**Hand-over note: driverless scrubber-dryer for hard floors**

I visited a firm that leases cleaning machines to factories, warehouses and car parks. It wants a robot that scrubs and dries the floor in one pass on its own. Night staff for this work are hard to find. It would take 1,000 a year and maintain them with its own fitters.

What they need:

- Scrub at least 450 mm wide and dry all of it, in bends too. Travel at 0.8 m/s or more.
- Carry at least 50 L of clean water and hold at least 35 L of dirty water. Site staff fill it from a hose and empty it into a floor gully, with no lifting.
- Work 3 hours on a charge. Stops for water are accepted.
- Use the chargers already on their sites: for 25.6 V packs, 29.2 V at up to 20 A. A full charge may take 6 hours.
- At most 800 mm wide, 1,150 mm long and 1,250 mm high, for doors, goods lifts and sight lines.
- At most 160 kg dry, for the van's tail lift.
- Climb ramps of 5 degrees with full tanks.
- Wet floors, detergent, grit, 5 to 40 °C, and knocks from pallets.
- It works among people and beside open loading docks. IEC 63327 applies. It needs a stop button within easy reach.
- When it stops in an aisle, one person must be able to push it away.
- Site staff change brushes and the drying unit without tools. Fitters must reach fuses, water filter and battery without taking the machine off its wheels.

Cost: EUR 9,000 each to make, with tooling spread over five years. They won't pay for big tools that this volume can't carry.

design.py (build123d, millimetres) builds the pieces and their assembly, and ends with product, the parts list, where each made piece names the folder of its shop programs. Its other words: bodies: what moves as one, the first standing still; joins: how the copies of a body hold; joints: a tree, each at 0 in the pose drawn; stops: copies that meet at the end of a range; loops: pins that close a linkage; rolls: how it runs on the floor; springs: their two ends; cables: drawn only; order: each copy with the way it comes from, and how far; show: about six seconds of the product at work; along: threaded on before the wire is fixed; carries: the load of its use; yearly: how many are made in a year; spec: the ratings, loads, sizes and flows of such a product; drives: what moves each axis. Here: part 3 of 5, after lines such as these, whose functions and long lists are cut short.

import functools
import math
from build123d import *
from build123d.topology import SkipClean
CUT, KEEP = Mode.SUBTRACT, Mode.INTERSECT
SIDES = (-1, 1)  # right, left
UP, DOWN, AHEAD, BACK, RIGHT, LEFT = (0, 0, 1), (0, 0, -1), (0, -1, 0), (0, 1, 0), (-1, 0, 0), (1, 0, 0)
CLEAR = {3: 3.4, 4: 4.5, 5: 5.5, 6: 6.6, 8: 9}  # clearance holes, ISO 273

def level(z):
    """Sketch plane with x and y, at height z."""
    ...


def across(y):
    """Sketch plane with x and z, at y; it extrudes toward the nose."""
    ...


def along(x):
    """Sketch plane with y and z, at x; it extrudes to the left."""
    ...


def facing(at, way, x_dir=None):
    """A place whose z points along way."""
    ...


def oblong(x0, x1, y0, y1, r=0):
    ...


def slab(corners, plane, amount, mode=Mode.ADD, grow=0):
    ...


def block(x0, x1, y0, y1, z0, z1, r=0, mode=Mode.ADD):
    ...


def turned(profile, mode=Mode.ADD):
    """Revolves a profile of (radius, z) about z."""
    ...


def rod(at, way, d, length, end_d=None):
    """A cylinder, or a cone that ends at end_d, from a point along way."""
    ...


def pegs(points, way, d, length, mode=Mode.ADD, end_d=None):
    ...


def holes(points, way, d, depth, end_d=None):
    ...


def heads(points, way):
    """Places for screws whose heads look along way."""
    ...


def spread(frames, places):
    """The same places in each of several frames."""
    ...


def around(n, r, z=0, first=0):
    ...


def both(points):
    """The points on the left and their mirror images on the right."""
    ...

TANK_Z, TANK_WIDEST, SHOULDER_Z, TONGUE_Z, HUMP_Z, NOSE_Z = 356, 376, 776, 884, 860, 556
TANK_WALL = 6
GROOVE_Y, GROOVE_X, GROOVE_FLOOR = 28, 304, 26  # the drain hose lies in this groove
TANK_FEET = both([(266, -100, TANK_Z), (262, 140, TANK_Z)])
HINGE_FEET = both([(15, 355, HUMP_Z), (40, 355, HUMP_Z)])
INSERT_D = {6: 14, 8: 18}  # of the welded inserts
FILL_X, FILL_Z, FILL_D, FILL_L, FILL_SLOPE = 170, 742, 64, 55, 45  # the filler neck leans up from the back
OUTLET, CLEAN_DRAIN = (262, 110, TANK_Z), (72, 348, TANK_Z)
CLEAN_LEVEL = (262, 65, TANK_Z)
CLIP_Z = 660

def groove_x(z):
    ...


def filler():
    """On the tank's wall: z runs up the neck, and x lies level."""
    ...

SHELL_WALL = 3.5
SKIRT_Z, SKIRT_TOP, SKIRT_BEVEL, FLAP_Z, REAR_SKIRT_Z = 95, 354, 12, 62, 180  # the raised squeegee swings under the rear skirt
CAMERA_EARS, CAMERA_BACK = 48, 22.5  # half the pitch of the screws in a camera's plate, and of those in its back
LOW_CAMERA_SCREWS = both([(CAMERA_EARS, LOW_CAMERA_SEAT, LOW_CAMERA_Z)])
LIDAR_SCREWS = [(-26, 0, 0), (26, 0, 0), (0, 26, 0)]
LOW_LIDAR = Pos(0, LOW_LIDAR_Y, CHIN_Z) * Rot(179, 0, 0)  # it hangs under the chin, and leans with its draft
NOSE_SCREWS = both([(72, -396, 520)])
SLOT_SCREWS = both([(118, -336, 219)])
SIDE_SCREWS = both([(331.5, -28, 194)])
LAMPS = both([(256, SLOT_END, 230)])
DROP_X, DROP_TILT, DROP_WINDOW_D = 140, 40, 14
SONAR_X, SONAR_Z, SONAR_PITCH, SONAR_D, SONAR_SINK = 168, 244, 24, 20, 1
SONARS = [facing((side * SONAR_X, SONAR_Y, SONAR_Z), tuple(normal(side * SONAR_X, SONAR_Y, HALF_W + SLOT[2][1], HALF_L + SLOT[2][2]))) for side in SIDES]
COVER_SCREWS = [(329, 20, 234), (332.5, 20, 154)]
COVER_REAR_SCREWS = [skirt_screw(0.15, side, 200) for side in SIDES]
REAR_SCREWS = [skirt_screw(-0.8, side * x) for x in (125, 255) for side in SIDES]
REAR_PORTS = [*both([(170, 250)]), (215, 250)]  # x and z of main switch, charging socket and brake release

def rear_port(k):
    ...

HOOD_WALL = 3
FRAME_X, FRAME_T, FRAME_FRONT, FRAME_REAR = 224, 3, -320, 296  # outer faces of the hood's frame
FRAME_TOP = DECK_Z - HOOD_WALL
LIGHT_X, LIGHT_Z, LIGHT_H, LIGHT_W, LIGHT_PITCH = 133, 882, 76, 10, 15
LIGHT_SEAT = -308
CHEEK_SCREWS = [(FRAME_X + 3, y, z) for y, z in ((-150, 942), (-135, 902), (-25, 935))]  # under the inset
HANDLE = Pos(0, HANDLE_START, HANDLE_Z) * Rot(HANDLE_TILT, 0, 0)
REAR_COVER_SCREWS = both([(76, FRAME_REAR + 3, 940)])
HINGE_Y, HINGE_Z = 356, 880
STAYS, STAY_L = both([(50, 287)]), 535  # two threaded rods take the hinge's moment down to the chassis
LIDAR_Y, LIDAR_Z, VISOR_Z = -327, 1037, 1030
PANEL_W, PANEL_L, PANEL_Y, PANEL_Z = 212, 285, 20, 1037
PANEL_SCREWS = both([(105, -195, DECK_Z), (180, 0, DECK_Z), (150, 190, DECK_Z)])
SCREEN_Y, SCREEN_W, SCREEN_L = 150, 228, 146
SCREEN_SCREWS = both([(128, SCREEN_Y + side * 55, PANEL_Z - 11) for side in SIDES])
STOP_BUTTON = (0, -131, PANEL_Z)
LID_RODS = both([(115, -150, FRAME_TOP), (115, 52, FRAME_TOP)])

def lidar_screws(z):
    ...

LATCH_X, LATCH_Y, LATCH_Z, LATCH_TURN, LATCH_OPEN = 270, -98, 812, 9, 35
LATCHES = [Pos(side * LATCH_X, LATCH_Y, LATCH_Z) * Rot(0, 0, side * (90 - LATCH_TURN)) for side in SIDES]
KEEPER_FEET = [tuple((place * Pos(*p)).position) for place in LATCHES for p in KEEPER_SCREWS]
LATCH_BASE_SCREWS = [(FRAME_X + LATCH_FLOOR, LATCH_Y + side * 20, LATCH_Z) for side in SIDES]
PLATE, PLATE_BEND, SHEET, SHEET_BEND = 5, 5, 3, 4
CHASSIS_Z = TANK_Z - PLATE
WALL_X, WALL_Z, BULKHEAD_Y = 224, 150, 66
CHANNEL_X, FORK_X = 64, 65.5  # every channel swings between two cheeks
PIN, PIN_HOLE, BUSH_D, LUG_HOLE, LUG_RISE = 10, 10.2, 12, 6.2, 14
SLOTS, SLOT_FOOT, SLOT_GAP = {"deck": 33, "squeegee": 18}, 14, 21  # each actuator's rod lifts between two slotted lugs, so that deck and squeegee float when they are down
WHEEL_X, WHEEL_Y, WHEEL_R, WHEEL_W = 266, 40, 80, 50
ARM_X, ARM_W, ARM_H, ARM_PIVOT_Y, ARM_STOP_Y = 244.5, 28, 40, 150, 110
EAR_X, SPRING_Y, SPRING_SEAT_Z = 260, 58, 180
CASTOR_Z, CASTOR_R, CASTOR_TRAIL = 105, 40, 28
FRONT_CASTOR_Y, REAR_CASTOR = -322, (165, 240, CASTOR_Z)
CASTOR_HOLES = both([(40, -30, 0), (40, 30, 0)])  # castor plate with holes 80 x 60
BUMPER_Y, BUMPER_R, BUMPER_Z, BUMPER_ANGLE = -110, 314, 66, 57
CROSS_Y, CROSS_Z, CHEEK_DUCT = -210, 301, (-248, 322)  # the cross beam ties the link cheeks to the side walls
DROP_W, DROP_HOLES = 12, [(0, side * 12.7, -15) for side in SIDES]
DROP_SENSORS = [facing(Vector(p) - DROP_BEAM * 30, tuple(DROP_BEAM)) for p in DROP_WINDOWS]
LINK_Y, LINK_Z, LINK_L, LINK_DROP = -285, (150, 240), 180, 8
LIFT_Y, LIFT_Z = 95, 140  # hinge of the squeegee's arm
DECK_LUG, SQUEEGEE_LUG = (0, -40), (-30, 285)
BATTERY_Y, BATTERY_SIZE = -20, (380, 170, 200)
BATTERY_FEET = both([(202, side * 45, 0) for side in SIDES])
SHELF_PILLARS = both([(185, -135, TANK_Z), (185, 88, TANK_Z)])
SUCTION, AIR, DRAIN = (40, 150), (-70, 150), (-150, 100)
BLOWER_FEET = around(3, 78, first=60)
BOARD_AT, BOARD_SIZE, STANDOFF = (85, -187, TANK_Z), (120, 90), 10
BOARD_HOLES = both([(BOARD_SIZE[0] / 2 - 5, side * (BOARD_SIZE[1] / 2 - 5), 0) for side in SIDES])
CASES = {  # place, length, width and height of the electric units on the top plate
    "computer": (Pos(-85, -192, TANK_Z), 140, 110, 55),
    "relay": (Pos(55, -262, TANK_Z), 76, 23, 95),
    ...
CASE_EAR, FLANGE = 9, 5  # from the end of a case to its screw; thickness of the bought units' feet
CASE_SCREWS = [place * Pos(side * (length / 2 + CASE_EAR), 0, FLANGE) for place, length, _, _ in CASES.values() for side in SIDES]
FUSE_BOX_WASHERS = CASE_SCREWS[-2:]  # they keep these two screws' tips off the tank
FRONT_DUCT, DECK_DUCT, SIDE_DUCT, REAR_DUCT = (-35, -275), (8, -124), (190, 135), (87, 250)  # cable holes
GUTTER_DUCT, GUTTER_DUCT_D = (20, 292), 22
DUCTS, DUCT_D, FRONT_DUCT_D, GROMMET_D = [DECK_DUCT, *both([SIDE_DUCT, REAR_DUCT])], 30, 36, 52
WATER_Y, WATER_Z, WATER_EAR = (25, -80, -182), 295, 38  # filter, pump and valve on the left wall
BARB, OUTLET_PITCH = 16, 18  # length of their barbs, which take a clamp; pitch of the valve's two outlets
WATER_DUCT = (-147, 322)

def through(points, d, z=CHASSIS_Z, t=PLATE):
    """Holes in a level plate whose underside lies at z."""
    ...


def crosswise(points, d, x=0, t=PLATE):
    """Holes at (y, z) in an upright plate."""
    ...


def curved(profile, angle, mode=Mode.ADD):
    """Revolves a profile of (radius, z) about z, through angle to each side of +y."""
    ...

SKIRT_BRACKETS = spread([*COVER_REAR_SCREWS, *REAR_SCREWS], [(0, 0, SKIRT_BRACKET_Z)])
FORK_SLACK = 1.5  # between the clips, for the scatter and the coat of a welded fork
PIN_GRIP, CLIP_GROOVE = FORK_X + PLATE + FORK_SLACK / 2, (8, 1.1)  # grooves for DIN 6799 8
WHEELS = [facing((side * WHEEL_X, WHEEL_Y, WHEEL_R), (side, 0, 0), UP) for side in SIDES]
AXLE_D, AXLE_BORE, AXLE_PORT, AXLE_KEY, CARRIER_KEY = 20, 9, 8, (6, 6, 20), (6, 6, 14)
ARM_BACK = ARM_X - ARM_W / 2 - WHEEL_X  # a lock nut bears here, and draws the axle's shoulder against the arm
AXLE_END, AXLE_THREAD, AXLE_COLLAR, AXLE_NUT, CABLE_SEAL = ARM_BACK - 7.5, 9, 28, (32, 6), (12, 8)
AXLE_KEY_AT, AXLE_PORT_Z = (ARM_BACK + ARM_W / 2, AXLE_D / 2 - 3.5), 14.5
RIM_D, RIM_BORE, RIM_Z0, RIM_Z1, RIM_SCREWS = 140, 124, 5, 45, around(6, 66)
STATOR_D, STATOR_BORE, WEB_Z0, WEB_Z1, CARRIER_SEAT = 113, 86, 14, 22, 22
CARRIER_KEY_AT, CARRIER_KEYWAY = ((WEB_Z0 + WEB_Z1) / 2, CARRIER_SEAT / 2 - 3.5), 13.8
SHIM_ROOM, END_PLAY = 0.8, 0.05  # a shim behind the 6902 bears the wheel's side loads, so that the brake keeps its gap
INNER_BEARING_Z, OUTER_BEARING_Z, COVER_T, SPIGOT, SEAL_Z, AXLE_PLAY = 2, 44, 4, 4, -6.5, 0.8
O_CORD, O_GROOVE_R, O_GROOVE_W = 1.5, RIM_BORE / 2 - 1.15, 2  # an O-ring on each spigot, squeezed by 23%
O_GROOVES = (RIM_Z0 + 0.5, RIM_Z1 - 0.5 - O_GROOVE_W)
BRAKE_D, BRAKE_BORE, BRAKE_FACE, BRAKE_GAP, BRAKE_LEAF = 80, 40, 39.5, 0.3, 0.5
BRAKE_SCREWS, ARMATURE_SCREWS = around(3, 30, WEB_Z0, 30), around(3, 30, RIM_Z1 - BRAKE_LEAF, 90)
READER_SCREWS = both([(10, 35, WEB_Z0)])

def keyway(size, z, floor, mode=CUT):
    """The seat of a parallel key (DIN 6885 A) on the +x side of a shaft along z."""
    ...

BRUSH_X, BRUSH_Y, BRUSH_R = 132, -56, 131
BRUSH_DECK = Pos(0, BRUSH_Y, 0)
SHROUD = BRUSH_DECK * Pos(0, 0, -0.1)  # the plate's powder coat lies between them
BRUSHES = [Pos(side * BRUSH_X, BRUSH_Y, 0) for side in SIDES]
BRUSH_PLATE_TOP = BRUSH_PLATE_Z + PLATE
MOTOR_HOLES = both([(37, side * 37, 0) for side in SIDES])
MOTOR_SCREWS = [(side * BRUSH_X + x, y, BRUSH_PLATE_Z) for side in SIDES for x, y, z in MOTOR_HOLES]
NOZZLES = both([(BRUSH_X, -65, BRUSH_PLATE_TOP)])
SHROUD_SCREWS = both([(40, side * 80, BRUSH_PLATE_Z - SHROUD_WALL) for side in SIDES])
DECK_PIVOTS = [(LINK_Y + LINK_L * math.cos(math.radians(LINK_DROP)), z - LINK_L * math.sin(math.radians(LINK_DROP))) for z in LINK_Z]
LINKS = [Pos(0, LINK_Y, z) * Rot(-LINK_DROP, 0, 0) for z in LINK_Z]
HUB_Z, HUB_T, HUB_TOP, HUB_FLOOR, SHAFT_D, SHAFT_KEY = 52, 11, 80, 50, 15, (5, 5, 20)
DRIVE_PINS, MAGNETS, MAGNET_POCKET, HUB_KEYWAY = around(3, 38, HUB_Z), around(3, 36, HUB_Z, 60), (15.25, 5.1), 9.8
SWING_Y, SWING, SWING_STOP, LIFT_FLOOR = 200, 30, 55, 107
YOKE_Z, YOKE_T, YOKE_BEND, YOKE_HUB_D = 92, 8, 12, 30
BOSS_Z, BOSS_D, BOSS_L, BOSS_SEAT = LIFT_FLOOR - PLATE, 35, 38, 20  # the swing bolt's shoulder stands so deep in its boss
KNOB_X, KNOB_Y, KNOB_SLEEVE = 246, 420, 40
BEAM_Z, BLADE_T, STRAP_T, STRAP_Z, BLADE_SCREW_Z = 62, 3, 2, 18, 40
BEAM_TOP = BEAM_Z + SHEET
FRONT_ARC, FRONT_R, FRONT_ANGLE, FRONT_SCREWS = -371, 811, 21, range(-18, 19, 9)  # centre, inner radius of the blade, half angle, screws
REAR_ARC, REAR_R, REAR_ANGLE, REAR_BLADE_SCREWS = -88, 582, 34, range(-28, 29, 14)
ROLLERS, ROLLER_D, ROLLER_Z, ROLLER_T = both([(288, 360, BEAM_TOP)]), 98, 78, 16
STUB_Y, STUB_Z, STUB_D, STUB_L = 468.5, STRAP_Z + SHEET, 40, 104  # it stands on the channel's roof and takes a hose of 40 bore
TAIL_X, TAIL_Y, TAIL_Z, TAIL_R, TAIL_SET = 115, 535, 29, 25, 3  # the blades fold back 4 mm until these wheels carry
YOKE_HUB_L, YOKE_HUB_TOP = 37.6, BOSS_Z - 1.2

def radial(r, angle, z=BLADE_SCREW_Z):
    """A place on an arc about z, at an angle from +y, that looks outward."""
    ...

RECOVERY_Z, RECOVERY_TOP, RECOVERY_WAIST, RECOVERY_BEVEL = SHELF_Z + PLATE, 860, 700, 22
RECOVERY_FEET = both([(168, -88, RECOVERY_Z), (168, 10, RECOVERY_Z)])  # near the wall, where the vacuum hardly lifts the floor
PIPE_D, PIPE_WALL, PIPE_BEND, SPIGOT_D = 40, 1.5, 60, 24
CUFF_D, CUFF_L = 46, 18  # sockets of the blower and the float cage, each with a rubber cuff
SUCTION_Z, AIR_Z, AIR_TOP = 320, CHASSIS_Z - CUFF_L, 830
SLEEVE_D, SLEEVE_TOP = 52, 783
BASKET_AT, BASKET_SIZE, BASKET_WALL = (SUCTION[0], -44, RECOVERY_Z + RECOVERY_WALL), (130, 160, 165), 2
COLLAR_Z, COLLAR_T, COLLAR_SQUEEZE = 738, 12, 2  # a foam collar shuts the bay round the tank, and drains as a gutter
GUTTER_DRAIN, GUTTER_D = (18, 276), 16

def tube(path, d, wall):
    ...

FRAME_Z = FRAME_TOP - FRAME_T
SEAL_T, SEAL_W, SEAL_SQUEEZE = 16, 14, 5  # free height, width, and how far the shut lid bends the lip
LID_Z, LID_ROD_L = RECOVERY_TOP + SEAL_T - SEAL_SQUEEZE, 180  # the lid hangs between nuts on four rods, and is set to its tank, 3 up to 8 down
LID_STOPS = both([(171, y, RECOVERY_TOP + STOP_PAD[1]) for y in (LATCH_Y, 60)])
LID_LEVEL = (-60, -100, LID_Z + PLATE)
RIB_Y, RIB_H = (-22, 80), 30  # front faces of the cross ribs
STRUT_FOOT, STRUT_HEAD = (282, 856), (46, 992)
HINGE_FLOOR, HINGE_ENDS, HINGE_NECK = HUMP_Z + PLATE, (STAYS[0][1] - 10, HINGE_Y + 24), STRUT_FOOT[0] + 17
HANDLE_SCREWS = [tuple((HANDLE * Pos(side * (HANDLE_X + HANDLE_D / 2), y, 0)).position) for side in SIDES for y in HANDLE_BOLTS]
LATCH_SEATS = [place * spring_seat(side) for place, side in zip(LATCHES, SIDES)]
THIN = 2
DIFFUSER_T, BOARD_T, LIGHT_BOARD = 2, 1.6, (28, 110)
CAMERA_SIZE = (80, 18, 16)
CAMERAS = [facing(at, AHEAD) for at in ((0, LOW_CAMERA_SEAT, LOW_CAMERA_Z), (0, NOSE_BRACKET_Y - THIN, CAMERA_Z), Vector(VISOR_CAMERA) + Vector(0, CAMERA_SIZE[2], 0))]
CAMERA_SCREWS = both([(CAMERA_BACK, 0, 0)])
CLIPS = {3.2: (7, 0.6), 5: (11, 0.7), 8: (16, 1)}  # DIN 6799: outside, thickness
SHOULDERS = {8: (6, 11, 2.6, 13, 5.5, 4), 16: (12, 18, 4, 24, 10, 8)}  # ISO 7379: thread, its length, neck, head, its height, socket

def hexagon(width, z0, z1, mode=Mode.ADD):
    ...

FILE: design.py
@functools.cache
def make_ring(outside, bore, high, edge=0):
    """Washers, sleeves, seals, magnet rings and bearing rings."""
    with BuildPart() as ring:
        turned(oblong(bore / 2, outside / 2, 0, high, edge))
    return ring.part


def make_o_ring(middle, cord):
    with BuildPart() as ring:
        Torus(middle, cord / 2)
    return ring.part


def make_slotted_nut(d, outside, high):
    with BuildPart() as nut:
        turned([(d / 2, 0), (outside / 2 - 3, 0), (outside / 2, 1.5), (outside / 2, high), (d / 2, high)])
        with PolarLocations(outside / 2, 4):
            Box(4, 4, 2 * high, mode=CUT)
    return nut.part


def make_clip(groove):
    outside, t = CLIPS[groove]
    with BuildPart() as clip:
        turned(oblong(groove / 2, outside / 2, 0, t))
        slab([(0, 0.42 * groove), (0, -0.42 * groove), (outside, -0.5 * groove), (outside, 0.5 * groove)], level(0), t, CUT)
    return clip.part


@functools.cache
def make_bush(bore, length):
    with BuildPart() as bush:
        r, inner = bore / 2 + 1, bore / 2 + 0.03
        turned([(inner, 1), (r + 3, 1), (r + 3, 0), (r, 0), (r, 1.6 - length), (r - 0.3, 1 - length), (inner, 1 - length)])
    return bush.part


def make_clevis_pin(d, groove, grip):
    """The head bears on z = 0, and the groove for its clip lies beyond the grip."""
    r, end = d / 2 - 0.02, -grip - CLIPS[groove][1] - 0.1
    with BuildPart() as pin:
        turned([(0, 2), (0.75 * d, 2), (0.75 * d, 0), (r, 0), (r, -grip), (groove / 2, -grip), (groove / 2, end), (r, end), (r, end - 2), (r - 0.6, end - 2.6), (0, end - 2.6)])
    return pin.part


def make_shoulder_screw(d, length):
    thread, tip, neck, head, high, key = SHOULDERS[d]
    with BuildPart() as screw:
        turned([(0, -tip), (thread / 2, -tip), (thread / 2, -neck), (0.39 * thread, -neck), (0.39 * thread, 0), (d / 2, 0), (d / 2, length), (head / 2, length), (head / 2, length + high), (0, length + high)])
        hexagon(key, length + 0.4 * high, length + high, CUT)
    return screw.part


def make_dowel(d, length):
    with BuildPart() as dowel:
        turned([(0, 0), (0.4 * d, 0), (d / 2, 0.1 * d), (d / 2, length - 0.1 * d), (0.4 * d, length), (0, length)])
    return dowel.part


def make_key(size):
    with BuildPart() as key:
        keyway(size, 0, 0, Mode.ADD)
    return key.part


def make_insert(thread, length):
    """A polyethylene plug round a blind brass thread, flush with z = 0, as it is after welding."""
    with BuildPart() as insert:
        holder = INSERT_D[thread] / 2 + 0.02
        turned([(thread / 2, 0), (holder, 0), (holder, 1 - length), (holder - 1, -length), (0, -length), (0, 2 - length), (thread / 2, 2 - length)])
    return insert.part


def make_standoff():
    with BuildPart() as standoff:
        hexagon(5.5, 0, STANDOFF)
        pegs([(0, 0, 0)], DOWN, 3, 6)
        holes([(0, 0, STANDOFF)], DOWN, 3, 7)
    return standoff.part


def make_levelling_foot(d, high, stud):
    with BuildPart() as part:
        turned([(0, -stud), (3, -stud), (3, 0), (d / 2 - 3, 0), (d / 2, 2), (d / 2, high), (0, high)])
    return part.part


def make_star_knob(d, hub, high, thread, stud):
    with BuildPart() as knob:
        turned([(0, -stud), (thread / 2, -stud), (thread / 2, 0), (hub / 2, 0), (hub / 2, high / 2), (d / 2, 0.6 * high, 1), (d / 2, high, 0.18 * high), (0, high)])
        holes(around(4, 0.5 * d, 0.4 * high, 45), UP, 0.5 * d, high)
    return knob.part


# ---------------------------------------------------------------- bought units of the running gear


def make_stator():
    with BuildPart() as stator:
        bore, r = STATOR_BORE / 2, STATOR_D / 2
        turned([(bore, WEB_Z0 + 1), (46, WEB_Z0 + 1), (46, 10.5, 2), (r - 3, 10.5, 2), (r - 3, 14), (r, 14), (r, 36), (r - 3, 36), (r - 3, 39.5, 2), (46, 39.5, 2), (46, 36), (bore, 36)])
        for k in range(24):  # slots between the teeth
            add(Solid.make_box(4, 2, 22, Plane((r - 3, -1, 14))).rotate(Axis.Z, 15 * k), mode=CUT)
    return stator.part


def brake_ring(z0, z1, screws, d, depth):
    with BuildPart() as ring:
        turned(oblong(BRAKE_BORE / 2, BRAKE_D / 2, z0, z1))
        through(screws, d, z0, depth)
    return ring.part


def make_brake():
    return brake_ring(WEB_Z1, BRAKE_FACE, BRAKE_SCREWS, 4, 8)


def make_armature():
    """It is riveted to its leaf spring between the screws, whose heads stand free in its windows."""
    return brake_ring(BRAKE_FACE + BRAKE_GAP, RIM_Z1 - BRAKE_LEAF, ARMATURE_SCREWS, 10, 8)


def make_brake_leaf():
    return brake_ring(RIM_Z1 - BRAKE_LEAF, RIM_Z1, ARMATURE_SCREWS, CLEAR[4], BRAKE_LEAF)


def make_encoder_reader():
    """It bridges the channel of the leads, and reads the face of its ring."""
    with BuildPart() as reader:
        block(-14, 14, 25, 40, WEB_Z0 - 2, WEB_Z0, 2)
        holes(READER_SCREWS, DOWN, CLEAR[3], 2)
    return reader.part


CASTORS = [Pos(0, FRONT_CASTOR_Y, CASTOR_Z), *(Pos(p) * Rot(0, 0, 180) for p in both([REAR_CASTOR]))]
CASTOR_AXLE, CASTOR_T = (0, -CASTOR_TRAIL, CASTOR_R - CASTOR_Z), 4


def make_castor_plate():
    with BuildPart() as plate:
        block(-49, 49, -42, 42, -CASTOR_T, 0, 8)
        turned([(0, 0), (32, 0), (32, -11), (10, -11), (10, -16), (14, -16), (14, -19), (0, -19)])
        holes(CASTOR_HOLES, DOWN, CLEAR[8], CASTOR_T)
    return plate.part


def make_castor_fork():
    _, y, z = CASTOR_AXLE
    with BuildPart() as fork:
        turned([(10.1, -11.1), (32, -11.1), (32, -22, 3), (0, -22), (0, -19.1), (14.1, -19.1), (14.1, -15.9), (10.1, -15.9)])
        slab([(28, -21), (-28, -21), (y - 16, z - 14, 12), (y + 16, z - 14, 12)], along(-2), 4)
        crosswise([(y, z)], 12.1, -2, 4)
    return fork.part


def make_castor_wheel():
    with BuildPart() as wheel:
        half = [(6, 2.3), (CASTOR_R, 2.3, 2), (CASTOR_R, 25, 5), (31, 25), (29, 21), (15, 21), (14, 25), (0, 25)]
        turned([*half, *((c[0], -c[1], *c[2:]) for c in half[::-1])])
        hexagon(17, 25, 30)
        hexagon(17, -30, -25)
    return wheel.part


ACTUATOR_SHUT, ACTUATOR_EYE = 165, 20


def make_actuator():
    """It hangs by its rear eye at the origin; the motor lies toward +y."""
    with BuildPart() as case:
        block(-22, 22, -22, 60, -44, -14, 20)
        pegs([(0, 0, -44)], DOWN, 33, ACTUATOR_SHUT - 61)
        pegs([(0, 38, -44)], DOWN, 34, 58)
        slab(oblong(-10, 10, -15, 10, 4), along(-ACTUATOR_EYE / 2), ACTUATOR_EYE)
        block(-PLATE / 2 - 0.3, PLATE / 2 + 0.3, -15, 15, -13, 15, mode=CUT)
        crosswise([(0, 0)], LUG_HOLE, -15, 30)
        holes([(0, 0, -42)], DOWN, ACTUATOR_EYE + 0.2, ACTUATOR_SHUT)
    return case.part


def make_actuator_rod():
    """About its eye."""
    with BuildPart() as ram:
        turned([(0, -10), (8, -10), (10, -8), (10, ACTUATOR_SHUT - 42), (0, ACTUATOR_SHUT - 42)])
        crosswise([(0, 0)], LUG_HOLE, -15, 30)
    return ram.part


def make_brush_motor():
    with BuildPart() as motor:
        block(-45, 45, -45, 45, 0, 8, 8)
        turned([(25, -4), (25, 0), (40, 0), (40, 62), (38, 64), (38, 160), (39, 160), (39, 175, 4), (0, 175), (0, -4)])
        holes([(0, 0, -4)], UP, 20.2, 24)
        holes(MOTOR_HOLES, UP, 6, 8)
    return motor.part


SHAFT_KEY_AT = (66, SHAFT_D / 2 - 3)


def make_brush_shaft():
    with BuildPart() as shaft:
        end = HUB_FLOOR + 1
        turned([(3, end), (SHAFT_D / 2 - 0.5, end), (SHAFT_D / 2, end + 0.5), (SHAFT_D / 2, HUB_TOP), (10, HUB_TOP), (10, BRUSH_PLATE_TOP + 19.9), (0, BRUSH_PLATE_TOP + 19.9), (0, end + 16), (3, end + 16)])
        keyway(SHAFT_KEY, *SHAFT_KEY_AT)
    return shaft.part


BRUSH_RING = oblong(26, 47, HUB_Z - 2, HUB_Z)
TROUGH_R = 74  # the spinning water stands against this upright wall, and leaves by the holes at its foot


def make_brush_ring():
    with BuildPart() as ring:
        turned(BRUSH_RING)
        holes(DRIVE_PINS, DOWN, 8.6, 2)
    return ring.part


def make_brush():
    base, rim = 36, 110
    with BuildPart() as brush:
        turned([(20.2, base), (rim, base), (rim, HUB_Z, 3), (TROUGH_R, HUB_Z), (TROUGH_R, base + 6), (56, base + 6), (53, HUB_Z), (21.2, HUB_Z), (20.2, HUB_Z - 1)])
        turned(BRUSH_RING, CUT)
        holes(DRIVE_PINS, DOWN, 8.6, 12)
        holes(around(8, TROUGH_R - 2, base), UP, 9, 8)  # the water runs through these
        rings = ((84, rim - 5, BRUSH_R - 4, 4.5, 6.5), (36, 86, 100, 9, 12))  # tufts, radius at root and tip, their thickness there
        add([rod(p, Vector(q) - Vector(p), thin, 50, thick) for n, root, tip, thin, thick in rings for p, q in zip(around(n, root, base + 3), around(n, tip))])
        split(bisect_by=Plane.XY)
    return brush.part


NOZZLE_JET = 1.5  # the jets share the water evenly between the brushes


def make_nozzle():
    with BuildPart() as nozzle:
        turned([(2, -13), (NOZZLE_JET / 2, -14), (NOZZLE_JET / 2, -16), (4, -16), (4, 0), (5, 0), (5, 18), (5.6, 18), (4.5, 25), (2, 25)])
        hexagon(13, 0, 6)
        holes([(0, 0, 0)], UP, 4, 6)
    return nozzle.part


def make_plain_wheel(d, bore, width):
    with BuildPart() as wheel:
        turned([(bore / 2, 0), (d / 2, 0, 3), (d / 2, width, 3), (0.42 * d, width), (0.4 * d, width - 1), (0.16 * d, width - 1), (0.14 * d, width), (bore / 2, width)])
    return wheel.part


def make_safety_edge():
    with BuildPart() as edge:
        r, top = BUMPER_R + 0.1, SKIRT_Z - 1
        curved([(r, BUMPER_Z), (r + 48, BUMPER_Z, 6), (r + 50, top - 12), (r + 47, top - 10), (r + 50, top - 8), (r + 50, top, 4), (r, top)], BUMPER_ANGLE)
    return edge.part


STRUT_LONG, STRUT_STROKE, STRUT_TUBE, STRUT_X = 385, 150, 192, FORK_X + PLATE + 6


def strut_eye(way):
    slab([(-8, -way * 8, 7), (8, -way * 8, 7), (6, way * 20), (-6, way * 20)], along(-5), 10)
    crosswise([(0, 0)], 8.1, -5, 10)


def make_strut_tube():
    with BuildPart() as case:
        turned([(0, 20), (9, 20, 3), (9, 20 + STRUT_TUBE, 2), (4.1, 20 + STRUT_TUBE), (4.1, 24), (0, 24)])
        strut_eye(1)
    return case.part


def make_strut_rod():
    with BuildPart() as ram:
        pegs([(0, 0, -20)], DOWN, 8, STRUT_LONG - STRUT_STROKE - 46)
        strut_eye(-1)
    return ram.part


# ---------------------------------------------------------------- bought units for water and air

HOSE_D, HOSE_X, HOSE_START, HOSE_LOW, HOSE_END = 30, -322, 345, 268, (-351, 35, 760)
HOSE_PATH = [(*DRAIN, HOSE_START), (*DRAIN, HOSE_LOW), (HOSE_X, GROOVE_Y, HOSE_LOW), (HOSE_X, GROOVE_Y, 705), HOSE_END]
HOSE_CAP = facing(HOSE_END, Vector(HOSE_END) - Vector(HOSE_PATH[-2]))
HOSE_CLIP = facing((groove_x(CLIP_Z) - 0.1, GROOVE_Y, CLIP_Z), RIGHT)


def make_drain_hose():
    with BuildLine() as path:
        FilletPolyline(*HOSE_PATH, radius=[45, 45, 110])
    return tube(path.wire(), HOSE_D, (HOSE_D - SPIGOT_D) / 2 + 0.5)


def make_hose_cap():
    with BuildPart() as cap:
        r = HOSE_D / 2 - 0.4
        turned([(r, -22), (r + 2, -22), (r + 3.5, -16), (r + 3.5, -11), (r + 2, -9), (r + 2, 2), (r + 4, 4), (r + 4, 14, 3), (0, 14), (0, 0), (r, 0)])
    return cap.part


def make_hose_clip():
    centre = HOSE_CLIP.position.X - HOSE_X
    with BuildPart() as clip:
        slab(oblong(-8, 8, 0, centre - 10), across(8), 16)
        pegs([(0, -8, centre)], BACK, HOSE_D + 4, 16)
        holes([(0, -8, centre)], BACK, HOSE_D - 0.6, 16)
        block(-20, 20, -8, 8, centre + 7, centre + 20, mode=CUT)
        holes([(0, 0, 0)], UP, CLEAR[6], THIN)
        holes([(0, 0, THIN)], UP, 11.5, centre)
    return clip.part


def fitting(profile):
    with BuildPart() as part:
        turned(profile)
    return part.part


def make_drain_spigot():
    r, end = SPIGOT_D / 2, HOSE_START - 30 - RECOVERY_Z
    return fitting([(r - 2, 5), (r, 5), (r, 0), (21, 0), (21, -4), (r, -4), (r, end + 3), (r - 1, end), (r - 2, end)])


def make_pipe_sleeve():
    r, foot = SLEEVE_D / 2 + 0.02, RECOVERY_Z - 4
    return fitting([(CUFF_D / 2, foot), (r + 5, foot), (r + 5, RECOVERY_Z), (r, RECOVERY_Z), (r, SLEEVE_TOP), (CUFF_D / 2, SLEEVE_TOP)])


def make_gutter_tail():
    r = GUTTER_D / 2
    return fitting([(r - 2, 1), (r + 5, 1), (r + 5, 0), (r, 0), (r, -COLLAR_T), (r + 1.5, -COLLAR_T), (r - 1, -COLLAR_T - 6), (r - 1, -COLLAR_T - 6 - BARB), (r - 2, -COLLAR_T - 6 - BARB)])


def make_grommet(hole, grip, wall, lip):
    r, bore = hole / 2, grip / 2
    return fitting([(bore, 3), (r + lip, 3), (r + lip, 0), (r, 0), (r, -wall), (r - 0.6 * lip, -wall - 4), (bore, -wall - 4)])


def make_filler_neck():
    """Its inner end is cut along the tank's wall, so that the air leaves as the water rises."""
    with BuildPart() as neck:
        turned(oblong(FILL_D / 2 - 4, FILL_D / 2 + 0.02, -FILL_D, FILL_L))
        split(bisect_by=Plane.XY.rotated((FILL_SLOPE, 0, 0)).offset(-TANK_WALL - 6))
    return neck.part


def make_filler_plug():
    r = FILL_D / 2 - 3.5
    return fitting([(0, 3), (r - 4, 3), (r - 4, -14), (r - 1, -14), (r, -11), (r, 0), (r + 7, 0), (r + 7, 8, 3), (0, 8)])


TANK_BOSS = 14  # how far the welded bosses stand out under the tank


def make_tank_boss(thread):
    r = thread / 2
    return fitting([(r - 2, 5), (r, 5), (r, 0), (r + 6, 0), (r + 6, -TANK_BOSS), (r, -TANK_BOSS), (r, -3), (r - 2, -3)])


def make_tank_pin():
    """Its stud sits in the recovery tank's foot, and its pin in the shelf."""
    return fitting([(0, -8), (3, -8), (3, 0), (4, 0), (4, 3), (3, 4.5), (0, 4.5)])


def make_drain_valve():
    with BuildPart() as valve:
        turned([(7.5, -4), (11, -4), (11, -TANK_BOSS), (15, -TANK_BOSS), (15, -22), (13, -23), (16, -26), (16, -50), (10, -54), (10, -74), (7.5, -74)])
        block(-4, 4, 14, 23, -42, -34)
        block(-34, 6, 20, 23, -43, -33, 1)  # lever
    return valve.part


def make_level_sensor(length):
    return fitting([(0, -length), (5, 5 - length), (5, -10.5), (8, -10), (8, 0), (12, 0), (12, 8), (5, 10), (5, 16), (0, 16)])


CAGE_Y, CAGE_R, CAGE_FLOOR, BALL_D, FLOAT_RISE = -58, 26.5, -87, 45, 29.7


def make_float_cage():
    """About the top of the air pipe; the ball rises against the seat under its head."""
    with BuildPart() as cage:
        block(-CAGE_R - 1, CAGE_R + 1, CAGE_Y - CAGE_R - 1, CAGE_R + 1, -20, 28, CAGE_R)
        pegs([(0, CAGE_Y, -20)], DOWN, 2 * CAGE_R, 70)
        block(-18, 18, CAGE_Y - 18, 18, 2, 25, 17, CUT)
        holes([(0, 0, 0)], DOWN, CUFF_D, 20)
        holes([(0, y, 2) for y in (0, CAGE_Y)], DOWN, 34, 22)
        holes([(0, CAGE_Y, -20)], DOWN, BALL_D + 3, -20 - CAGE_FLOOR)
        for w, l in ((30, 12), (12, 30)):
            block(-w, w, CAGE_Y - l, CAGE_Y + l, -82, -26, mode=CUT)
    return cage.part


def make_float_ball():
    with BuildPart() as ball:
        Sphere(BALL_D / 2)
    return ball.part


def make_blower():
    with BuildPart() as blower:
        inlet = AIR_Z - CHASSIS_Z
        turned([(CUFF_D / 2, 0), (32, 0), (32, -1), (68, -1), (68, -52, 5), (52, -52), (52, -60), (45, -62), (45, -112), (38, -114), (38, -128, 4), (0, -128), (0, -30), (17, -30), (17, inlet), (CUFF_D / 2, inlet)])
        pegs([(0.93 * x, 0.93 * y, 0) for x, y, z in BLOWER_FEET], DOWN, 26, FLANGE)
        holes(BLOWER_FEET, DOWN, CLEAR[5], FLANGE)
        slab(oblong(-20, 20, -44, -16, 6), across(70), 30, CUT)  # exhaust
    return blower.part


WATER_OUT = OUTLET[0] - WALL_X - PLATE
WATER_GEAR = [facing((WALL_X + PLATE, y, WATER_Z), LEFT, UP) for y in WATER_Y]  # x up, y forward, z off the wall


def foot(reach_out, width, screw=5):
    """The flange of a bought unit, with a screw at each end."""
    block(-reach_out - 7, reach_out + 7, -width / 2, width / 2, 0, FLANGE, 4)
    through(both([(reach_out, 0)]), CLEAR[screw], 0, FLANGE)

def make_outlet_valve():
    drop = TANK_Z - WATER_Z
    with BuildPart() as valve:
        turned([(0, -4), (8, -4), (8, -TANK_BOSS), (12, -TANK_BOSS), (12, -21), (9, -21), (9, -24), (13, -26), (13, -46), (9, -48), (9, -drop - 8), (0, -drop - 8)])
        pegs([(0, 0, -drop)], AHEAD, 10, 9 + BARB)
        block(10, 22, -4, 4, -40, -32)
        block(19, 22, -6, 34, -41, -31, 1)  # lever
        holes([(0, 0, 8)], DOWN, 8, drop + 10)
        holes([(0, 0, -drop)], AHEAD, 6, 9 + BARB)
    return valve.part


def make_filter():
    with BuildPart() as part:
        foot(WATER_EAR, 30)
        block(-12, 14, -16, 16, SHEET, WATER_OUT + 16, 4)
        pegs([(-12, 0, WATER_OUT)], RIGHT, 30, 18)  # bowl
        pegs([(0, -16 - BARB, WATER_OUT)], BACK, 10, 2 * (16 + BARB))
    return part.part


def make_pump():
    with BuildPart() as part:
        foot(WATER_EAR, 50)
        block(-26, 26, -36, -6, SHEET, WATER_OUT + 22, 6)
        pegs([(0, -6, WATER_OUT - 4)], BACK, 46, 42)
        pegs([(0, -36 - BARB, WATER_OUT)], BACK, 10, 2 * (36 + BARB))
    return part.part


def make_solenoid_valve():
    with BuildPart() as part:
        foot(WATER_EAR, 28)
        block(-13, 13, -13, 13, SHEET, WATER_OUT + 12, 3)
        block(13, 30, -12, 12, 14, WATER_OUT + 8, 2)  # coil
        pegs([(0, 0, WATER_OUT)], AHEAD, 10, 13 + BARB)
        pegs(both([(OUTLET_PITCH / 2, 0, 0)]), DOWN, 10, PLATE + BARB)
    return part.part


# ---------------------------------------------------------------- bought electric units and sensors


def make_battery():
    length, width, high = BATTERY_SIZE
    with BuildPart() as pack:
        block(-length / 2, length / 2, -width / 2, width / 2, 0, high, 8)
        block(-BATTERY_FEET[1][0] - 8, BATTERY_FEET[1][0] + 8, -55, 55, 0, FLANGE, 5)
        through(BATTERY_FEET, CLEAR[5], 0, FLANGE)
        pegs(both([(45, width / 2, high - 70)]), BACK, 18, 12)  # terminals
    return pack.part


def case(words, high=None):
    _, length, width, height = words
    foot(length / 2 + CASE_EAR, min(width, 30))
    block(-length / 2, length / 2, -width / 2, width / 2, 0, high or height, 2)
    block(6 - length / 2, length / 2 - 6, -width, width, 0, 1, mode=CUT)  # it stands on its ends
    return length, width, height


def make_finned_case(name):
    with BuildPart() as unit:
        length, width, height = case(CASES[name])
        for y in range(8 - width // 2, width // 2 - 8, 10):
            block(-length / 2, length / 2, y, y + 5, height - 8, height, mode=CUT)
    return unit.part


def make_safety_relay():
    with BuildPart() as unit:
        length, width, height = case(CASES["relay"])
        for side in SIDES:  # steps for the terminals
            block(side * (length / 2 - 14), side * length / 2, -width, width, height - 20, height, mode=CUT)
    return unit.part


def make_contactor():
    with BuildPart() as unit:
        length, width, height = case(CASES["contactor"], 10)
        pegs([(0, 0, 10)], UP, width - 2, height - 22)
        pegs(both([(11, 0, height - 12)]), UP, 8, 12)
    return unit.part


def make_fuse_block():
    with BuildPart() as unit:
        length, width, height = case(CASES["fuses"], 18)
        block(-36, 36, -10, 10, 18, height, 3)  # the cover of the main fuse
    return unit.part


def make_plain_case(words):
    with BuildPart() as unit:
        case(words)
    return unit.part


def make_drop_sensor():
    """It looks along z, and is screwed on by its side."""
    with BuildPart() as sensor:
        block(-DROP_W / 2, DROP_W / 2, -16, 16, -20, 0, 1)
        holes([(0, 0, 0)], DOWN, 9, 1)
        crosswise([p[1:] for p in DROP_HOLES], CLEAR[3], -DROP_W / 2, DROP_W)
    return sensor.part


LIDAR_D, LIDAR_H, LIDAR_BASE, LIDAR_CAP = 84, 55, 5, 14


def make_lidar_base():
    with BuildPart() as base:
        turned(oblong(0, LIDAR_D / 2, 0, LIDAR_BASE))
        holes(LIDAR_SCREWS, UP, 4, LIDAR_BASE)
    return base.part


def make_lidar_window():
    with BuildPart() as window:
        turned(oblong(0, LIDAR_D / 2 - 0.5, LIDAR_BASE, LIDAR_H - LIDAR_CAP))
        holes([(x, y, LIDAR_BASE) for x, y, z in LIDAR_SCREWS], UP, 4.2, 6)
    return window.part


def make_lidar_cap():
    low, r = LIDAR_H - LIDAR_CAP, LIDAR_D / 2 + 2
    return fitting([(0, low), (r - 2, low), (r, low + 3), (r, LIDAR_H, 3), (0, LIDAR_H)])


def make_camera():
    length, high, deep = CAMERA_SIZE
    with BuildPart() as camera:
        block(-length / 2, length / 2, -high / 2, high / 2, 0, deep, 6)
        holes([(x, 0, deep) for x in (-28, -12, 8, 28)], DOWN, 9, 1)
        holes(CAMERA_SCREWS, UP, 3, 6)
    return camera.part


def make_sonar():
    return fitting(oblong(0, SONAR_D / 2 - 2, -22, 1.8))


def make_sonar_sleeve():
    r, bore = SONAR_D / 2 + 0.5, SONAR_D / 2 - 2
    return fitting([(bore, -22), (r - 1, -22), (r, -20), (r, 0), (r + 1.4, 0), (r + 1.4, 2, 1), (r - 1.2, 2), (r - 1.2, 1), (bore, 1)])


def make_panel_unit(thread, bezel, rise, depth):
    """Lamps, keys, the main switch and the socket: a threaded body for one hole."""
    return fitting([(0, -depth), (thread / 2 - 1, -depth), (thread / 2, 1 - depth), (thread / 2, 0), (bezel / 2, 0), (bezel / 2, 0.4 * rise), (0.3 * bezel, rise), (0, rise)])


def make_panel_nut(thread):
    with BuildPart() as nut:
        hexagon(thread + 4, 0, 4)
        holes([(0, 0, 0)], UP, thread, 4)
    return nut.part


STOP_RISE, STOP_TRAVEL = 39, 5


def make_stop_body():
    return fitting([(0, -47), (10, -47), (10, -14), (11, -13), (11, 0), (15, 0), (15, 13, 2), (7, 13), (7, 24), (0, 24)])


def make_stop_head():
    return fitting([(7.1, 18), (13, 18), (15.5, 24), (17, STOP_RISE, 3), (0, STOP_RISE), (0, 24 + STOP_TRAVEL), (7.1, 24 + STOP_TRAVEL)])


def make_screen():
    seat = SCREEN_SCREWS[0][2] - PANEL_Z
    with BuildPart() as screen:
        block(0.5 - SCREEN_W / 2, SCREEN_W / 2 - 0.5, 0.5 - SCREEN_L / 2, SCREEN_L / 2 - 0.5, seat, -0.5, 6)
        block(-134, 134, -62, 62, seat - THIN, seat, 4)
        block(-80, 80, -50, 50, seat - 14, seat, 4)
        through([(x, y - SCREEN_Y) for x, y, z in SCREEN_SCREWS], CLEAR[3], seat - THIN, THIN)
    return screen.part


# ---------------------------------------------------------------- where every copy stands; of a pair, the right one comes first

HERE = [Location()]


def pair(x, y=0, z=0):
    """Two upright plates whose inner faces lie at x."""
    return [Pos(-x - PLATE, y, z), Pos(x, y, z)]


def turned_over(z):
    return [Pos(0, 0, z) * Rot(0, 180, 0), Pos(0, 0, z)]


def sideways(points, way=1):
    """Places on the right and on the left that look outward, or with way -1 inward."""
    return [facing((side * x, y, z), (side * way, 0, 0)) for side in SIDES for x, y, z in points]


def lifted(points, z):
    return [(p[0], p[1], z) for p in points]


def inside_frame(points):
    """Places for nuts inside both flanges of the hood's frame."""
    return sideways([(FRAME_X - FRAME_T, y, z) for x, y, z in points], -1)


def behind(places, wall):
    return [place * facing((0, 0, -wall), DOWN) for place in places]


BUMPER = Pos(0, BUMPER_Y, 0) * Rot(0, 0, 180)
ARM_PINS, ARM_GRIP = sideways([(EAR_X + PLATE + FORK_SLACK / 2, ARM_PIVOT_Y, WHEEL_R)]), EAR_X + PLATE - WALL_X + FORK_SLACK
PIVOTS = [facing((0, y, z), LEFT) for y, z in (*((LINK_Y, z) for z in LINK_Z), *DECK_PIVOTS, (LIFT_Y, LIFT_Z), (HINGE_Y, HINGE_Z))]
ACTUATOR_TOPS = lifted([DECK_LUG, SQUEEGEE_LUG], CHASSIS_Z - LUG_RISE)
ACTUATOR_FEET = [(*DECK_LUG, BRUSH_PLATE_TOP + SLOT_FOOT + SLOTS["deck"]), (*SQUEEGEE_LUG, LIFT_FLOOR + SLOT_FOOT + SLOTS["squeegee"])]
ACTUATOR_PINS, EYE_GRIP = heads([(x + ACTUATOR_EYE / 2, y, z) for x, y, z in ACTUATOR_TOPS], LEFT), ACTUATOR_EYE + 0.2
SLOT_PINS, SLOT_GRIP = heads([(x + SLOT_GAP / 2 + PLATE + 0.2, y, z) for x, y, z in ACTUATOR_FEET], LEFT), SLOT_GAP + 2 * PLATE + 0.6
PROBES = spread(SONARS, both([(SONAR_PITCH / 2, 0, 0)]))
LIDARS = [LOW_LIDAR, Pos(0, LIDAR_Y, LIDAR_Z)]
LIGHT_BOARDS = heads(both([(LIGHT_X, LIGHT_SEAT + DIFFUSER_T + BOARD_T, LIGHT_Z)]), AHEAD)
LATCH_SPRINGS = sideways([(FRAME_X, LATCH_SEATS[1].position.Y, LATCH_SEATS[1].position.Z)])
LATCH_GRIP = 110.4
LATCH_PINS = [place * facing((-side * LATCH_GRIP / 2, 0, 0), (-side, 0, 0), DOWN) for place, side in zip(LATCHES, SIDES)]
STRUT_WAY = Vector(0, *STRUT_FOOT) - Vector(0, *STRUT_HEAD)

AT = {
    # chassis
    "Top plate": HERE,
    "Side wall": pair(WALL_X),
    "Bulkhead": HERE,
    "Cross beam": HERE,
    "Lift ear": pair(FORK_X),
    "Spring seat": turned_over(SPRING_SEAT_Z + PLATE / 2),
    "Wheel ear": pair(EAR_X, ARM_PIVOT_Y, WHEEL_R),
    "Link cheek": pair(FORK_X),
    "Nose plate": HERE,
    "Bumper carrier": [BUMPER],
    "Nose bracket": HERE,
    "Nose bar": HERE,
    "Sensor bracket": pair(DROP_X + DROP_W / 2),
    "Castor bracket": [CASTORS[1], Pos(REAR_CASTOR)],
    "Side bracket": turned_over(SIDE_SCREWS[0][2]),
    "Skirt bracket": SKIRT_BRACKETS,
    "Lug": [Pos(p) * Rot(0, 180, 0) for p in ACTUATOR_TOPS],
    "Slotted lug": spread([Pos(ACTUATOR_FEET[1])], pair(SLOT_GAP / 2)),
    "Deck lug": spread([Pos(ACTUATOR_FEET[0])], pair(SLOT_GAP / 2)),
    "Safety edge": [BUMPER],
    "Castor plate": CASTORS,
    "Castor fork": CASTORS,
    "Castor wheel": spread(CASTORS, [facing(CASTOR_AXLE, LEFT)]),
    "Castor bolt": spread(CASTORS, heads(lifted(CASTOR_HOLES, -CASTOR_T), DOWN)),
    "Castor nut": spread(CASTORS, lifted(CASTOR_HOLES, PLATE)),
    "Drop sensor": DROP_SENSORS,
    "Drop sensor screw": [place * facing((-side * DROP_W / 2, y, z), (-side, 0, 0)) for place, side in zip(DROP_SENSORS, SIDES) for x, y, z in DROP_HOLES],
    # drive wheels
    "Axle": WHEELS,
    "Stator carrier": WHEELS,
    "Rim": WHEELS,
    "Inner cover": WHEELS,
    "Outer cover": WHEELS,
    "Tyre": WHEELS,
    "Wheel arm": [Pos(side * ARM_X, 0, WHEEL_R) for side in SIDES],
    "Wheel spring": [Pos(p) for p in both([(ARM_X, SPRING_Y, WHEEL_R + ARM_H / 2)])],
    "Stator": WHEELS,
    "Magnet ring": spread(WHEELS, [(0, 0, 14)]),
    "Brake": WHEELS,
    "Brake armature": WHEELS,
    "Brake leaf": WHEELS,
    "Encoder ring": spread(WHEELS, [(0, 0, RIM_Z0 + SPIGOT)]),
    "Encoder reader": WHEELS,
    "Inboard bearing inner ring": spread(WHEELS, [(0, 0, INNER_BEARING_Z)]),
    "Inboard bearing outer ring": spread(WHEELS, [(0, 0, INNER_BEARING_Z)]),
    "Outboard bearing inner ring": spread(WHEELS, [(0, 0, OUTER_BEARING_Z)]),
    "Outboard bearing outer ring": spread(WHEELS, [(0, 0, OUTER_BEARING_Z)]),
    "Shaft seal": spread(WHEELS, [(0, 0, SEAL_Z)]),
    "Cover seal": spread(WHEELS, [(0, 0, z + O_GROOVE_W / 2) for z in O_GROOVES]),
    "Cable seal": spread(WHEELS, [(0, 0, AXLE_END)]),
    "Bearing shim": spread(WHEELS, [(0, 0, OUTER_BEARING_Z - SHIM_ROOM)]),
    "Axle nut": spread(WHEELS, [facing((0, 0, ARM_BACK), DOWN)]),
    "Axle key": spread(WHEELS, [(AXLE_KEY_AT[1], 0, AXLE_KEY_AT[0])]),
    "Carrier key": spread(WHEELS, [(CARRIER_KEY_AT[1], 0, CARRIER_KEY_AT[0])]),
    "Brake screw": spread(WHEELS, heads(BRAKE_SCREWS, DOWN)),
    "Armature screw": spread(WHEELS, heads(ARMATURE_SCREWS, DOWN)),
    "Reader screw": spread(WHEELS, heads([(x, y, z - 2) for x, y, z in READER_SCREWS], DOWN)),
    "Rim screw": spread(WHEELS, [facing((x, y, z), way) for z, way in ((RIM_Z0 - COVER_T, DOWN), (RIM_Z1 + COVER_T, UP)) for x, y, _ in RIM_SCREWS]),
    "Axle set screw": heads(both([(ARM_X, WHEEL_Y, WHEEL_R + AXLE_KEY_AT[1] + AXLE_KEY[1] + 8)]), UP),
    "Arm stop screw": sideways([(ARM_X - ARM_W / 2, ARM_STOP_Y, WHEEL_R)], -1),
    "Lower spring screw": heads(both([(ARM_X, SPRING_Y, WHEEL_R + ARM_H / 2)]), UP),
    "Upper spring screw": heads(both([(ARM_X, SPRING_Y, SPRING_SEAT_Z)]), DOWN),
    "Spring nut": heads(both([(ARM_X, SPRING_Y, SPRING_SEAT_Z + PLATE)]), UP),
    "Arm bush": spread([Pos(side * ARM_X, ARM_PIVOT_Y, WHEEL_R) for side in SIDES], sideways([(ARM_W / 2, 0, 0)])),
    "Arm pin": ARM_PINS,
    "Arm clip": spread(ARM_PINS, [(0, 0, -ARM_GRIP - 1.05)]),
    # brush deck
    "Brush plate": [BRUSH_DECK],
    "Deck cheek": pair(FORK_X),
    "Shroud": [SHROUD],
    "Link": LINKS,
    "Brush hub": BRUSHES,
    "Pivot pin": PIVOTS,
    "Pivot bush": spread(PIVOTS, [facing((0, 0, side * CHANNEL_X), (0, 0, side)) for side in SIDES]),
    "Pivot clip": spread(PIVOTS, [(0, 0, side * (PIN_GRIP + CLIP_GROOVE[1] / 2) - 0.5) for side in SIDES]),
    "Brush motor": spread(BRUSHES, [(0, 0, BRUSH_PLATE_TOP)]),
    "Brush shaft": BRUSHES,
    "Shaft key": spread(BRUSHES, [(SHAFT_KEY_AT[1], 0, SHAFT_KEY_AT[0])]),
    "Hub washer": spread(BRUSHES, [(0, 0, HUB_FLOOR - 3)]),
    "Hub screw": spread(BRUSHES, [facing((0, 0, HUB_FLOOR - 3), DOWN)]),
    "Drive pin": spread(BRUSHES, [(x, y, z + HUB_T - 20) for x, y, z in DRIVE_PINS]),
    "Brush magnet": spread(BRUSHES, MAGNETS),
    "Brush": BRUSHES,
    "Brush ring": BRUSHES,
    "Motor screw": spread([BRUSH_DECK], heads(MOTOR_SCREWS, DOWN)),
    "Shroud screw": spread([SHROUD], heads(SHROUD_SCREWS, DOWN)),
    "Nozzle": spread([BRUSH_DECK], NOZZLES),
    "Actuator": [Pos(p) * Rot(0, 0, turn) for p, turn in zip(ACTUATOR_TOPS, (0, 180))],
    "Actuator rod": [Pos(p) for p in ACTUATOR_FEET],
    "Actuator pin": ACTUATOR_PINS,
    "Slot pin": SLOT_PINS,
    "Actuator clip": [*spread(ACTUATOR_PINS, [(0, 0, -EYE_GRIP - 0.75)]), *spread(SLOT_PINS, [(0, 0, -SLOT_GRIP - 0.75)])],
    # squeegee
    "Lift arm": HERE,
    "Swing boss": [Pos(0, SWING_Y, BOSS_Z)],
    "Yoke": HERE,
    "Yoke hub": [Pos(0, SWING_Y, YOKE_HUB_TOP - YOKE_HUB_L)],
    "Beam": HERE,
    "Front strip": [Pos(0, FRONT_ARC, 0)],
    "Rear strip": [Pos(0, REAR_ARC, 0)],
    "Front strap": [Pos(0, FRONT_ARC, 0)],
    "Rear strap": [Pos(0, REAR_ARC, 0)],
    "Front blade": [Pos(0, FRONT_ARC, 0)],
    "Rear blade": [Pos(0, REAR_ARC, 0)],
    "Channel roof": HERE,
    "Suction stub": [Pos(0, STUB_Y, STUB_Z)],
    "Knob post": heads(both([(KNOB_X, KNOB_Y, BEAM_TOP)]), UP),
    "Roller post": heads(ROLLERS, UP),
    "Yoke bush": [facing((0, SWING_Y, YOKE_HUB_TOP), UP), facing((0, SWING_Y, YOKE_HUB_TOP - YOKE_HUB_L), DOWN)],
    "Swing bolt": [facing((0, SWING_Y, BOSS_Z + BOSS_SEAT), DOWN)],
    "Swing stop screw": [facing((0, SWING_Y + SWING_STOP, BOSS_Z), DOWN)],
    "Swing nut": [Pos(0, SWING_Y + SWING_STOP, LIFT_FLOOR)],
    "Front blade screw": [Pos(0, FRONT_ARC, 0) * radial(FRONT_R - STRAP_T, angle) * Rot(180, 0, 0) for angle in FRONT_SCREWS],
    "Rear blade screw": [Pos(0, REAR_ARC, 0) * radial(REAR_R + BLADE_T + STRAP_T, angle) for angle in REAR_BLADE_SCREWS],
    "Knob sleeve": heads(both([(KNOB_X, KNOB_Y, YOKE_Z + YOKE_T)]), UP),
    "Star knob": heads(both([(KNOB_X, KNOB_Y, YOKE_Z + YOKE_T + KNOB_SLEEVE)]), UP),
    "Fender roller": [Pos(x, y, ROLLER_Z) for x, y, z in ROLLERS],
    "Roller knob": [Pos(x, y, ROLLER_Z + ROLLER_T + 0.5) for x, y, z in ROLLERS],
    "Tail wheel": sideways([(TAIL_X + SHEET + 0.25, TAIL_Y, TAIL_Z)]),
    "Tail axle": sideways([(TAIL_X + SHEET, TAIL_Y, TAIL_Z)]),
    "Tail nut": sideways([(TAIL_X, TAIL_Y, TAIL_Z)], -1),
    # tanks, water and air
    "Clean tank": HERE,
    "Recovery tank": HERE,
    "Shelf": HERE,
    "Pillar": [*map(Pos, SHELF_PILLARS)],
    "Suction pipe": [Pos(*SUCTION)],
    "Air pipe": [Pos(*AIR)],
    "Basket": [Pos(BASKET_AT)],
    "Bay collar": HERE,
    "Gutter tail": [Pos(*GUTTER_DRAIN, COLLAR_Z + COLLAR_T)],
    "Foot insert": heads(TANK_FEET, DOWN),
    "Tank insert": [*heads([*HINGE_FEET, *KEEPER_FEET], UP), HOSE_CLIP * Pos(0, 0, -0.1), *heads(RECOVERY_FEET, DOWN)],
    "Tank boss": [Pos(OUTLET), Pos(CLEAN_LEVEL)],
    "Drain boss": [Pos(CLEAN_DRAIN)],
    "Tank bolt": heads(lifted(TANK_FEET, CHASSIS_Z), DOWN),
    "Pillar screw": heads(lifted(SHELF_PILLARS, CHASSIS_Z), DOWN),
    "Shelf screw": heads(lifted(SHELF_PILLARS, RECOVERY_Z), UP),
    "Tank pin": heads(lifted(RECOVERY_FEET, RECOVERY_Z), DOWN),
    "Grommet": [Pos(*SUCTION, TANK_Z)],
    "Pipe cuff": [Pos(*AIR, AIR_Z), Pos(*AIR, AIR_TOP - CUFF_L), *(Pos(*p, SLEEVE_TOP - CUFF_L) for p in (AIR, SUCTION))],
    "Drain spigot": [Pos(*DRAIN, RECOVERY_Z)],
    "Pipe sleeve": [Pos(*SUCTION), Pos(*AIR)],
    "Drain hose": HERE,
    "Hose clamp": [Pos(*DRAIN, HOSE_START - 18)],
    "Hose cap": [HOSE_CAP],
    "Hose clip": [HOSE_CLIP],
    "Clip screw": [HOSE_CLIP * Pos(0, 0, THIN)],
    "Filler plug": [filler() * Pos(0, 0, FILL_L)],
    "Filler neck": [filler()],
    "Level sensor": heads(lifted([CLEAN_LEVEL], TANK_Z - TANK_BOSS), DOWN),
    "Level probe": [Pos(LID_LEVEL)],
    "Probe nut": behind([Pos(LID_LEVEL)], PLATE),
    "Float cage": [Pos(*AIR, AIR_TOP)],
    "Float ball": [Pos(AIR[0], AIR[1] + CAGE_Y, AIR_TOP + CAGE_FLOOR + BALL_D / 2)],
    "Blower": [Pos(*AIR, CHASSIS_Z)],
    "Blower screw": spread([Pos(*AIR, CHASSIS_Z - FLANGE)], heads(BLOWER_FEET, DOWN)),
    "Outlet valve": [Pos(OUTLET)],
    "Drain valve": [Pos(CLEAN_DRAIN)],
    "Water filter": WATER_GEAR[:1],
    "Water pump": WATER_GEAR[1:2],
    "Solenoid valve": WATER_GEAR[2:],
    "Water gear screw": spread(WATER_GEAR, both([(WATER_EAR, 0, FLANGE)])),
    # electrics in the bay
    "Battery": [Pos(0, BATTERY_Y, TANK_Z)],
    "Computer": [CASES["computer"][0]],
    "Wheel driver": [CASES["wheel driver"][0]],
    "Brush driver": [CASES["brush driver"][0]],
    "Safety relay": [CASES["relay"][0]],
    "Contactor": [CASES["contactor"][0]],
    "Fuse block": [CASES["fuses"][0]],
    "Fuse box": [CASES["fuse box"][0]],
    "Release battery": [CASES["release battery"][0]],
    "Sonar driver": [CASES["sonar"][0]],
    "Duct grommet": [*heads(lifted(DUCTS, TANK_Z), UP), facing((WALL_X + PLATE, *WATER_DUCT), LEFT), *sideways([(FORK_X + PLATE, *CHEEK_DUCT)])],
    "Front grommet": [Pos(*FRONT_DUCT, TANK_Z)],
    "Gutter grommet": [Pos(*GUTTER_DUCT, TANK_Z)],
    "Control board": [Pos(BOARD_AT) * Pos(0, 0, STANDOFF)],
    "Standoff": spread([Pos(BOARD_AT)], BOARD_HOLES),
    "Board screw": spread([Pos(BOARD_AT) * Pos(0, 0, STANDOFF + BOARD_T)], BOARD_HOLES),
    "Case screw": [*CASE_SCREWS[:-2], *spread(FUSE_BOX_WASHERS, [(0, 0, 1)]), *heads([(x, y + BATTERY_Y, TANK_Z + FLANGE) for x, y, z in BATTERY_FEET], UP)],
    "Fuse box washer": FUSE_BOX_WASHERS,
    # skirt and its sensors
    "Front shell": HERE,
    "Right cover": HERE,
    "Left cover": HERE,
    "Rear skirt": HERE,
    "Nose screw": heads(NOSE_SCREWS, AHEAD),
    "Slot screw": heads(SLOT_SCREWS, AHEAD),
    "Side screw": [*sideways(SIDE_SCREWS[1:]), *sideways(COVER_SCREWS[1:])],
    "Cover screw": [*sideways(COVER_SCREWS[:1]), *COVER_REAR_SCREWS],
    "Skirt screw": spread(REAR_SCREWS, [(0, 0, 0.05)]),
    "Lidar base": LIDARS,
    "Lidar window": LIDARS,
    "Lidar cap": LIDARS,
    "Low lidar screw": spread([LOW_LIDAR], heads(lifted(LIDAR_SCREWS, -SHELL_WALL), DOWN)),
    "Camera": CAMERAS,
    "Camera plate": CAMERAS[:2],
    "Camera angle": CAMERAS[2:],
    "Camera screw": spread(CAMERAS, heads(lifted(CAMERA_SCREWS, -THIN), DOWN)),
    "Low camera screw": heads([(x, y + THIN, z) for x, y, z in LOW_CAMERA_SCREWS], BACK),
    "Nose camera screw": spread(CAMERAS[1:2], both([(CAMERA_EARS, 0, 0)])),
    "Sonar": PROBES,
    "Sonar sleeve": PROBES,
    "Lamp": heads(LAMPS, AHEAD),
    "Main switch": [rear_port(0)],
    "Charging socket": [rear_port(1)],
    "Brake release": [rear_port(2)],
    "Panel nut": [*behind(heads(LAMPS, AHEAD), SHELL_WALL), *behind(map(rear_port, range(len(REAR_PORTS))), SHELL_WALL + 0.65), *behind([Pos(STOP_BUTTON)], HOOD_WALL)],
    # hood
    "Hood frame": HERE,
    "Hood rib": [Pos(0, y, 0) for y in RIB_Y],
    "Hood arm": pair(CHANNEL_X - PLATE),
    "Clinch nut": [*inside_frame(CHEEK_SCREWS), *heads([(x, FRAME_REAR - FRAME_T, z) for x, y, z in REAR_COVER_SCREWS], AHEAD)],
    "Top deck": HERE,
    "Control panel": HERE,
    "Visor": HERE,
    "Band": HERE,
    "Rear cover": HERE,
    "Right cheek": HERE,
    "Left cheek": HERE,
    "Right inset": HERE,
    "Left inset": HERE,
    "Right diffuser": HERE,
    "Left diffuser": HERE,
    "Light board": LIGHT_BOARDS,
    "Handle": [HANDLE],
    "Lid": HERE,
    "Lid seal": [Pos(0, 0, LID_Z - SEAL_T)],
    "Hinge base": HERE,
    "Hinge ear": pair(FORK_X),
    "Hinge stay": heads(lifted(STAYS, (CHASSIS_Z + HINGE_FLOOR + STAY_L) / 2), UP),
    "Stay nut": spread([Pos(*p) for p in STAYS], [(0, 0, TANK_Z), facing((0, 0, HUMP_Z), DOWN)]),
    "Stay lock nut": spread([Pos(*p) for p in STAYS], [facing((0, 0, CHASSIS_Z), DOWN), (0, 0, HINGE_FLOOR)]),
    "Latch paddle": LATCHES,
    "Latch base": [Pos(-LATCH_X, LATCH_Y, LATCH_Z) * Rot(0, 180, 0), Pos(LATCH_X, LATCH_Y, LATCH_Z)],
    "Keeper": LATCHES,
    "Latch spring": LATCH_SPRINGS,
    "Latch pin": LATCH_PINS,
    "Latch clip": spread(LATCH_PINS, [(0, 0, -LATCH_GRIP - 0.65)]),
    "Latch spring screw": LATCH_SPRINGS,
    "Latch spring nut": inside_frame([LATCH_SEATS[1].position]),
    "Latch base screw": sideways(LATCH_BASE_SCREWS),
    "Latch base nut": inside_frame(LATCH_BASE_SCREWS),
    "Keeper screw": heads(lifted(KEEPER_FEET, SHOULDER_Z + THIN), UP),
    "Hinge screw": heads(lifted(HINGE_FEET, HINGE_FLOOR), UP),
    "Gas spring tube": [facing((STRUT_X, *STRUT_HEAD), STRUT_WAY)],
    "Gas spring rod": [facing((STRUT_X, *STRUT_FOOT), STRUT_WAY)],
    "Strut bolt": heads([(FORK_X + PLATE, *STRUT_FOOT)], LEFT),
    "Strut nut": heads([(FORK_X, *STRUT_FOOT)], RIGHT),
    "Strut head bolt": heads([(STRUT_X + 5.5, *STRUT_HEAD)], LEFT),
    "Strut head nut": heads([(CHANNEL_X, *STRUT_HEAD)], LEFT),
    "Strut lock nut": heads([(CHANNEL_X - PLATE, *STRUT_HEAD)], RIGHT),
    "Handle sleeve": sideways(HANDLE_SCREWS[2:], -1),
    "Handle bolt": sideways(HANDLE_SCREWS[2:]),
    "Handle nut": inside_frame(HANDLE_SCREWS[2:]),
    "Lid rod": heads(lifted(LID_RODS, FRAME_TOP + 10), UP),
    "Lid nut": [place for z, way in ((FRAME_TOP, UP), (FRAME_Z, DOWN), (LID_Z + PLATE, UP), (LID_Z - 1, DOWN)) for place in heads(lifted(LID_RODS, z), way)],
    "Lid stop screw": heads(LID_STOPS, DOWN),
    "Lid stop nut": heads(lifted(LID_STOPS, LID_Z + PLATE), UP),
    "Lid washer": heads(lifted(LID_RODS, LID_Z), DOWN),
    "Panel screw": heads(lifted(PANEL_SCREWS, FRAME_Z), DOWN),
    "Top lidar screw": heads(lidar_screws(FRAME_Z), DOWN),
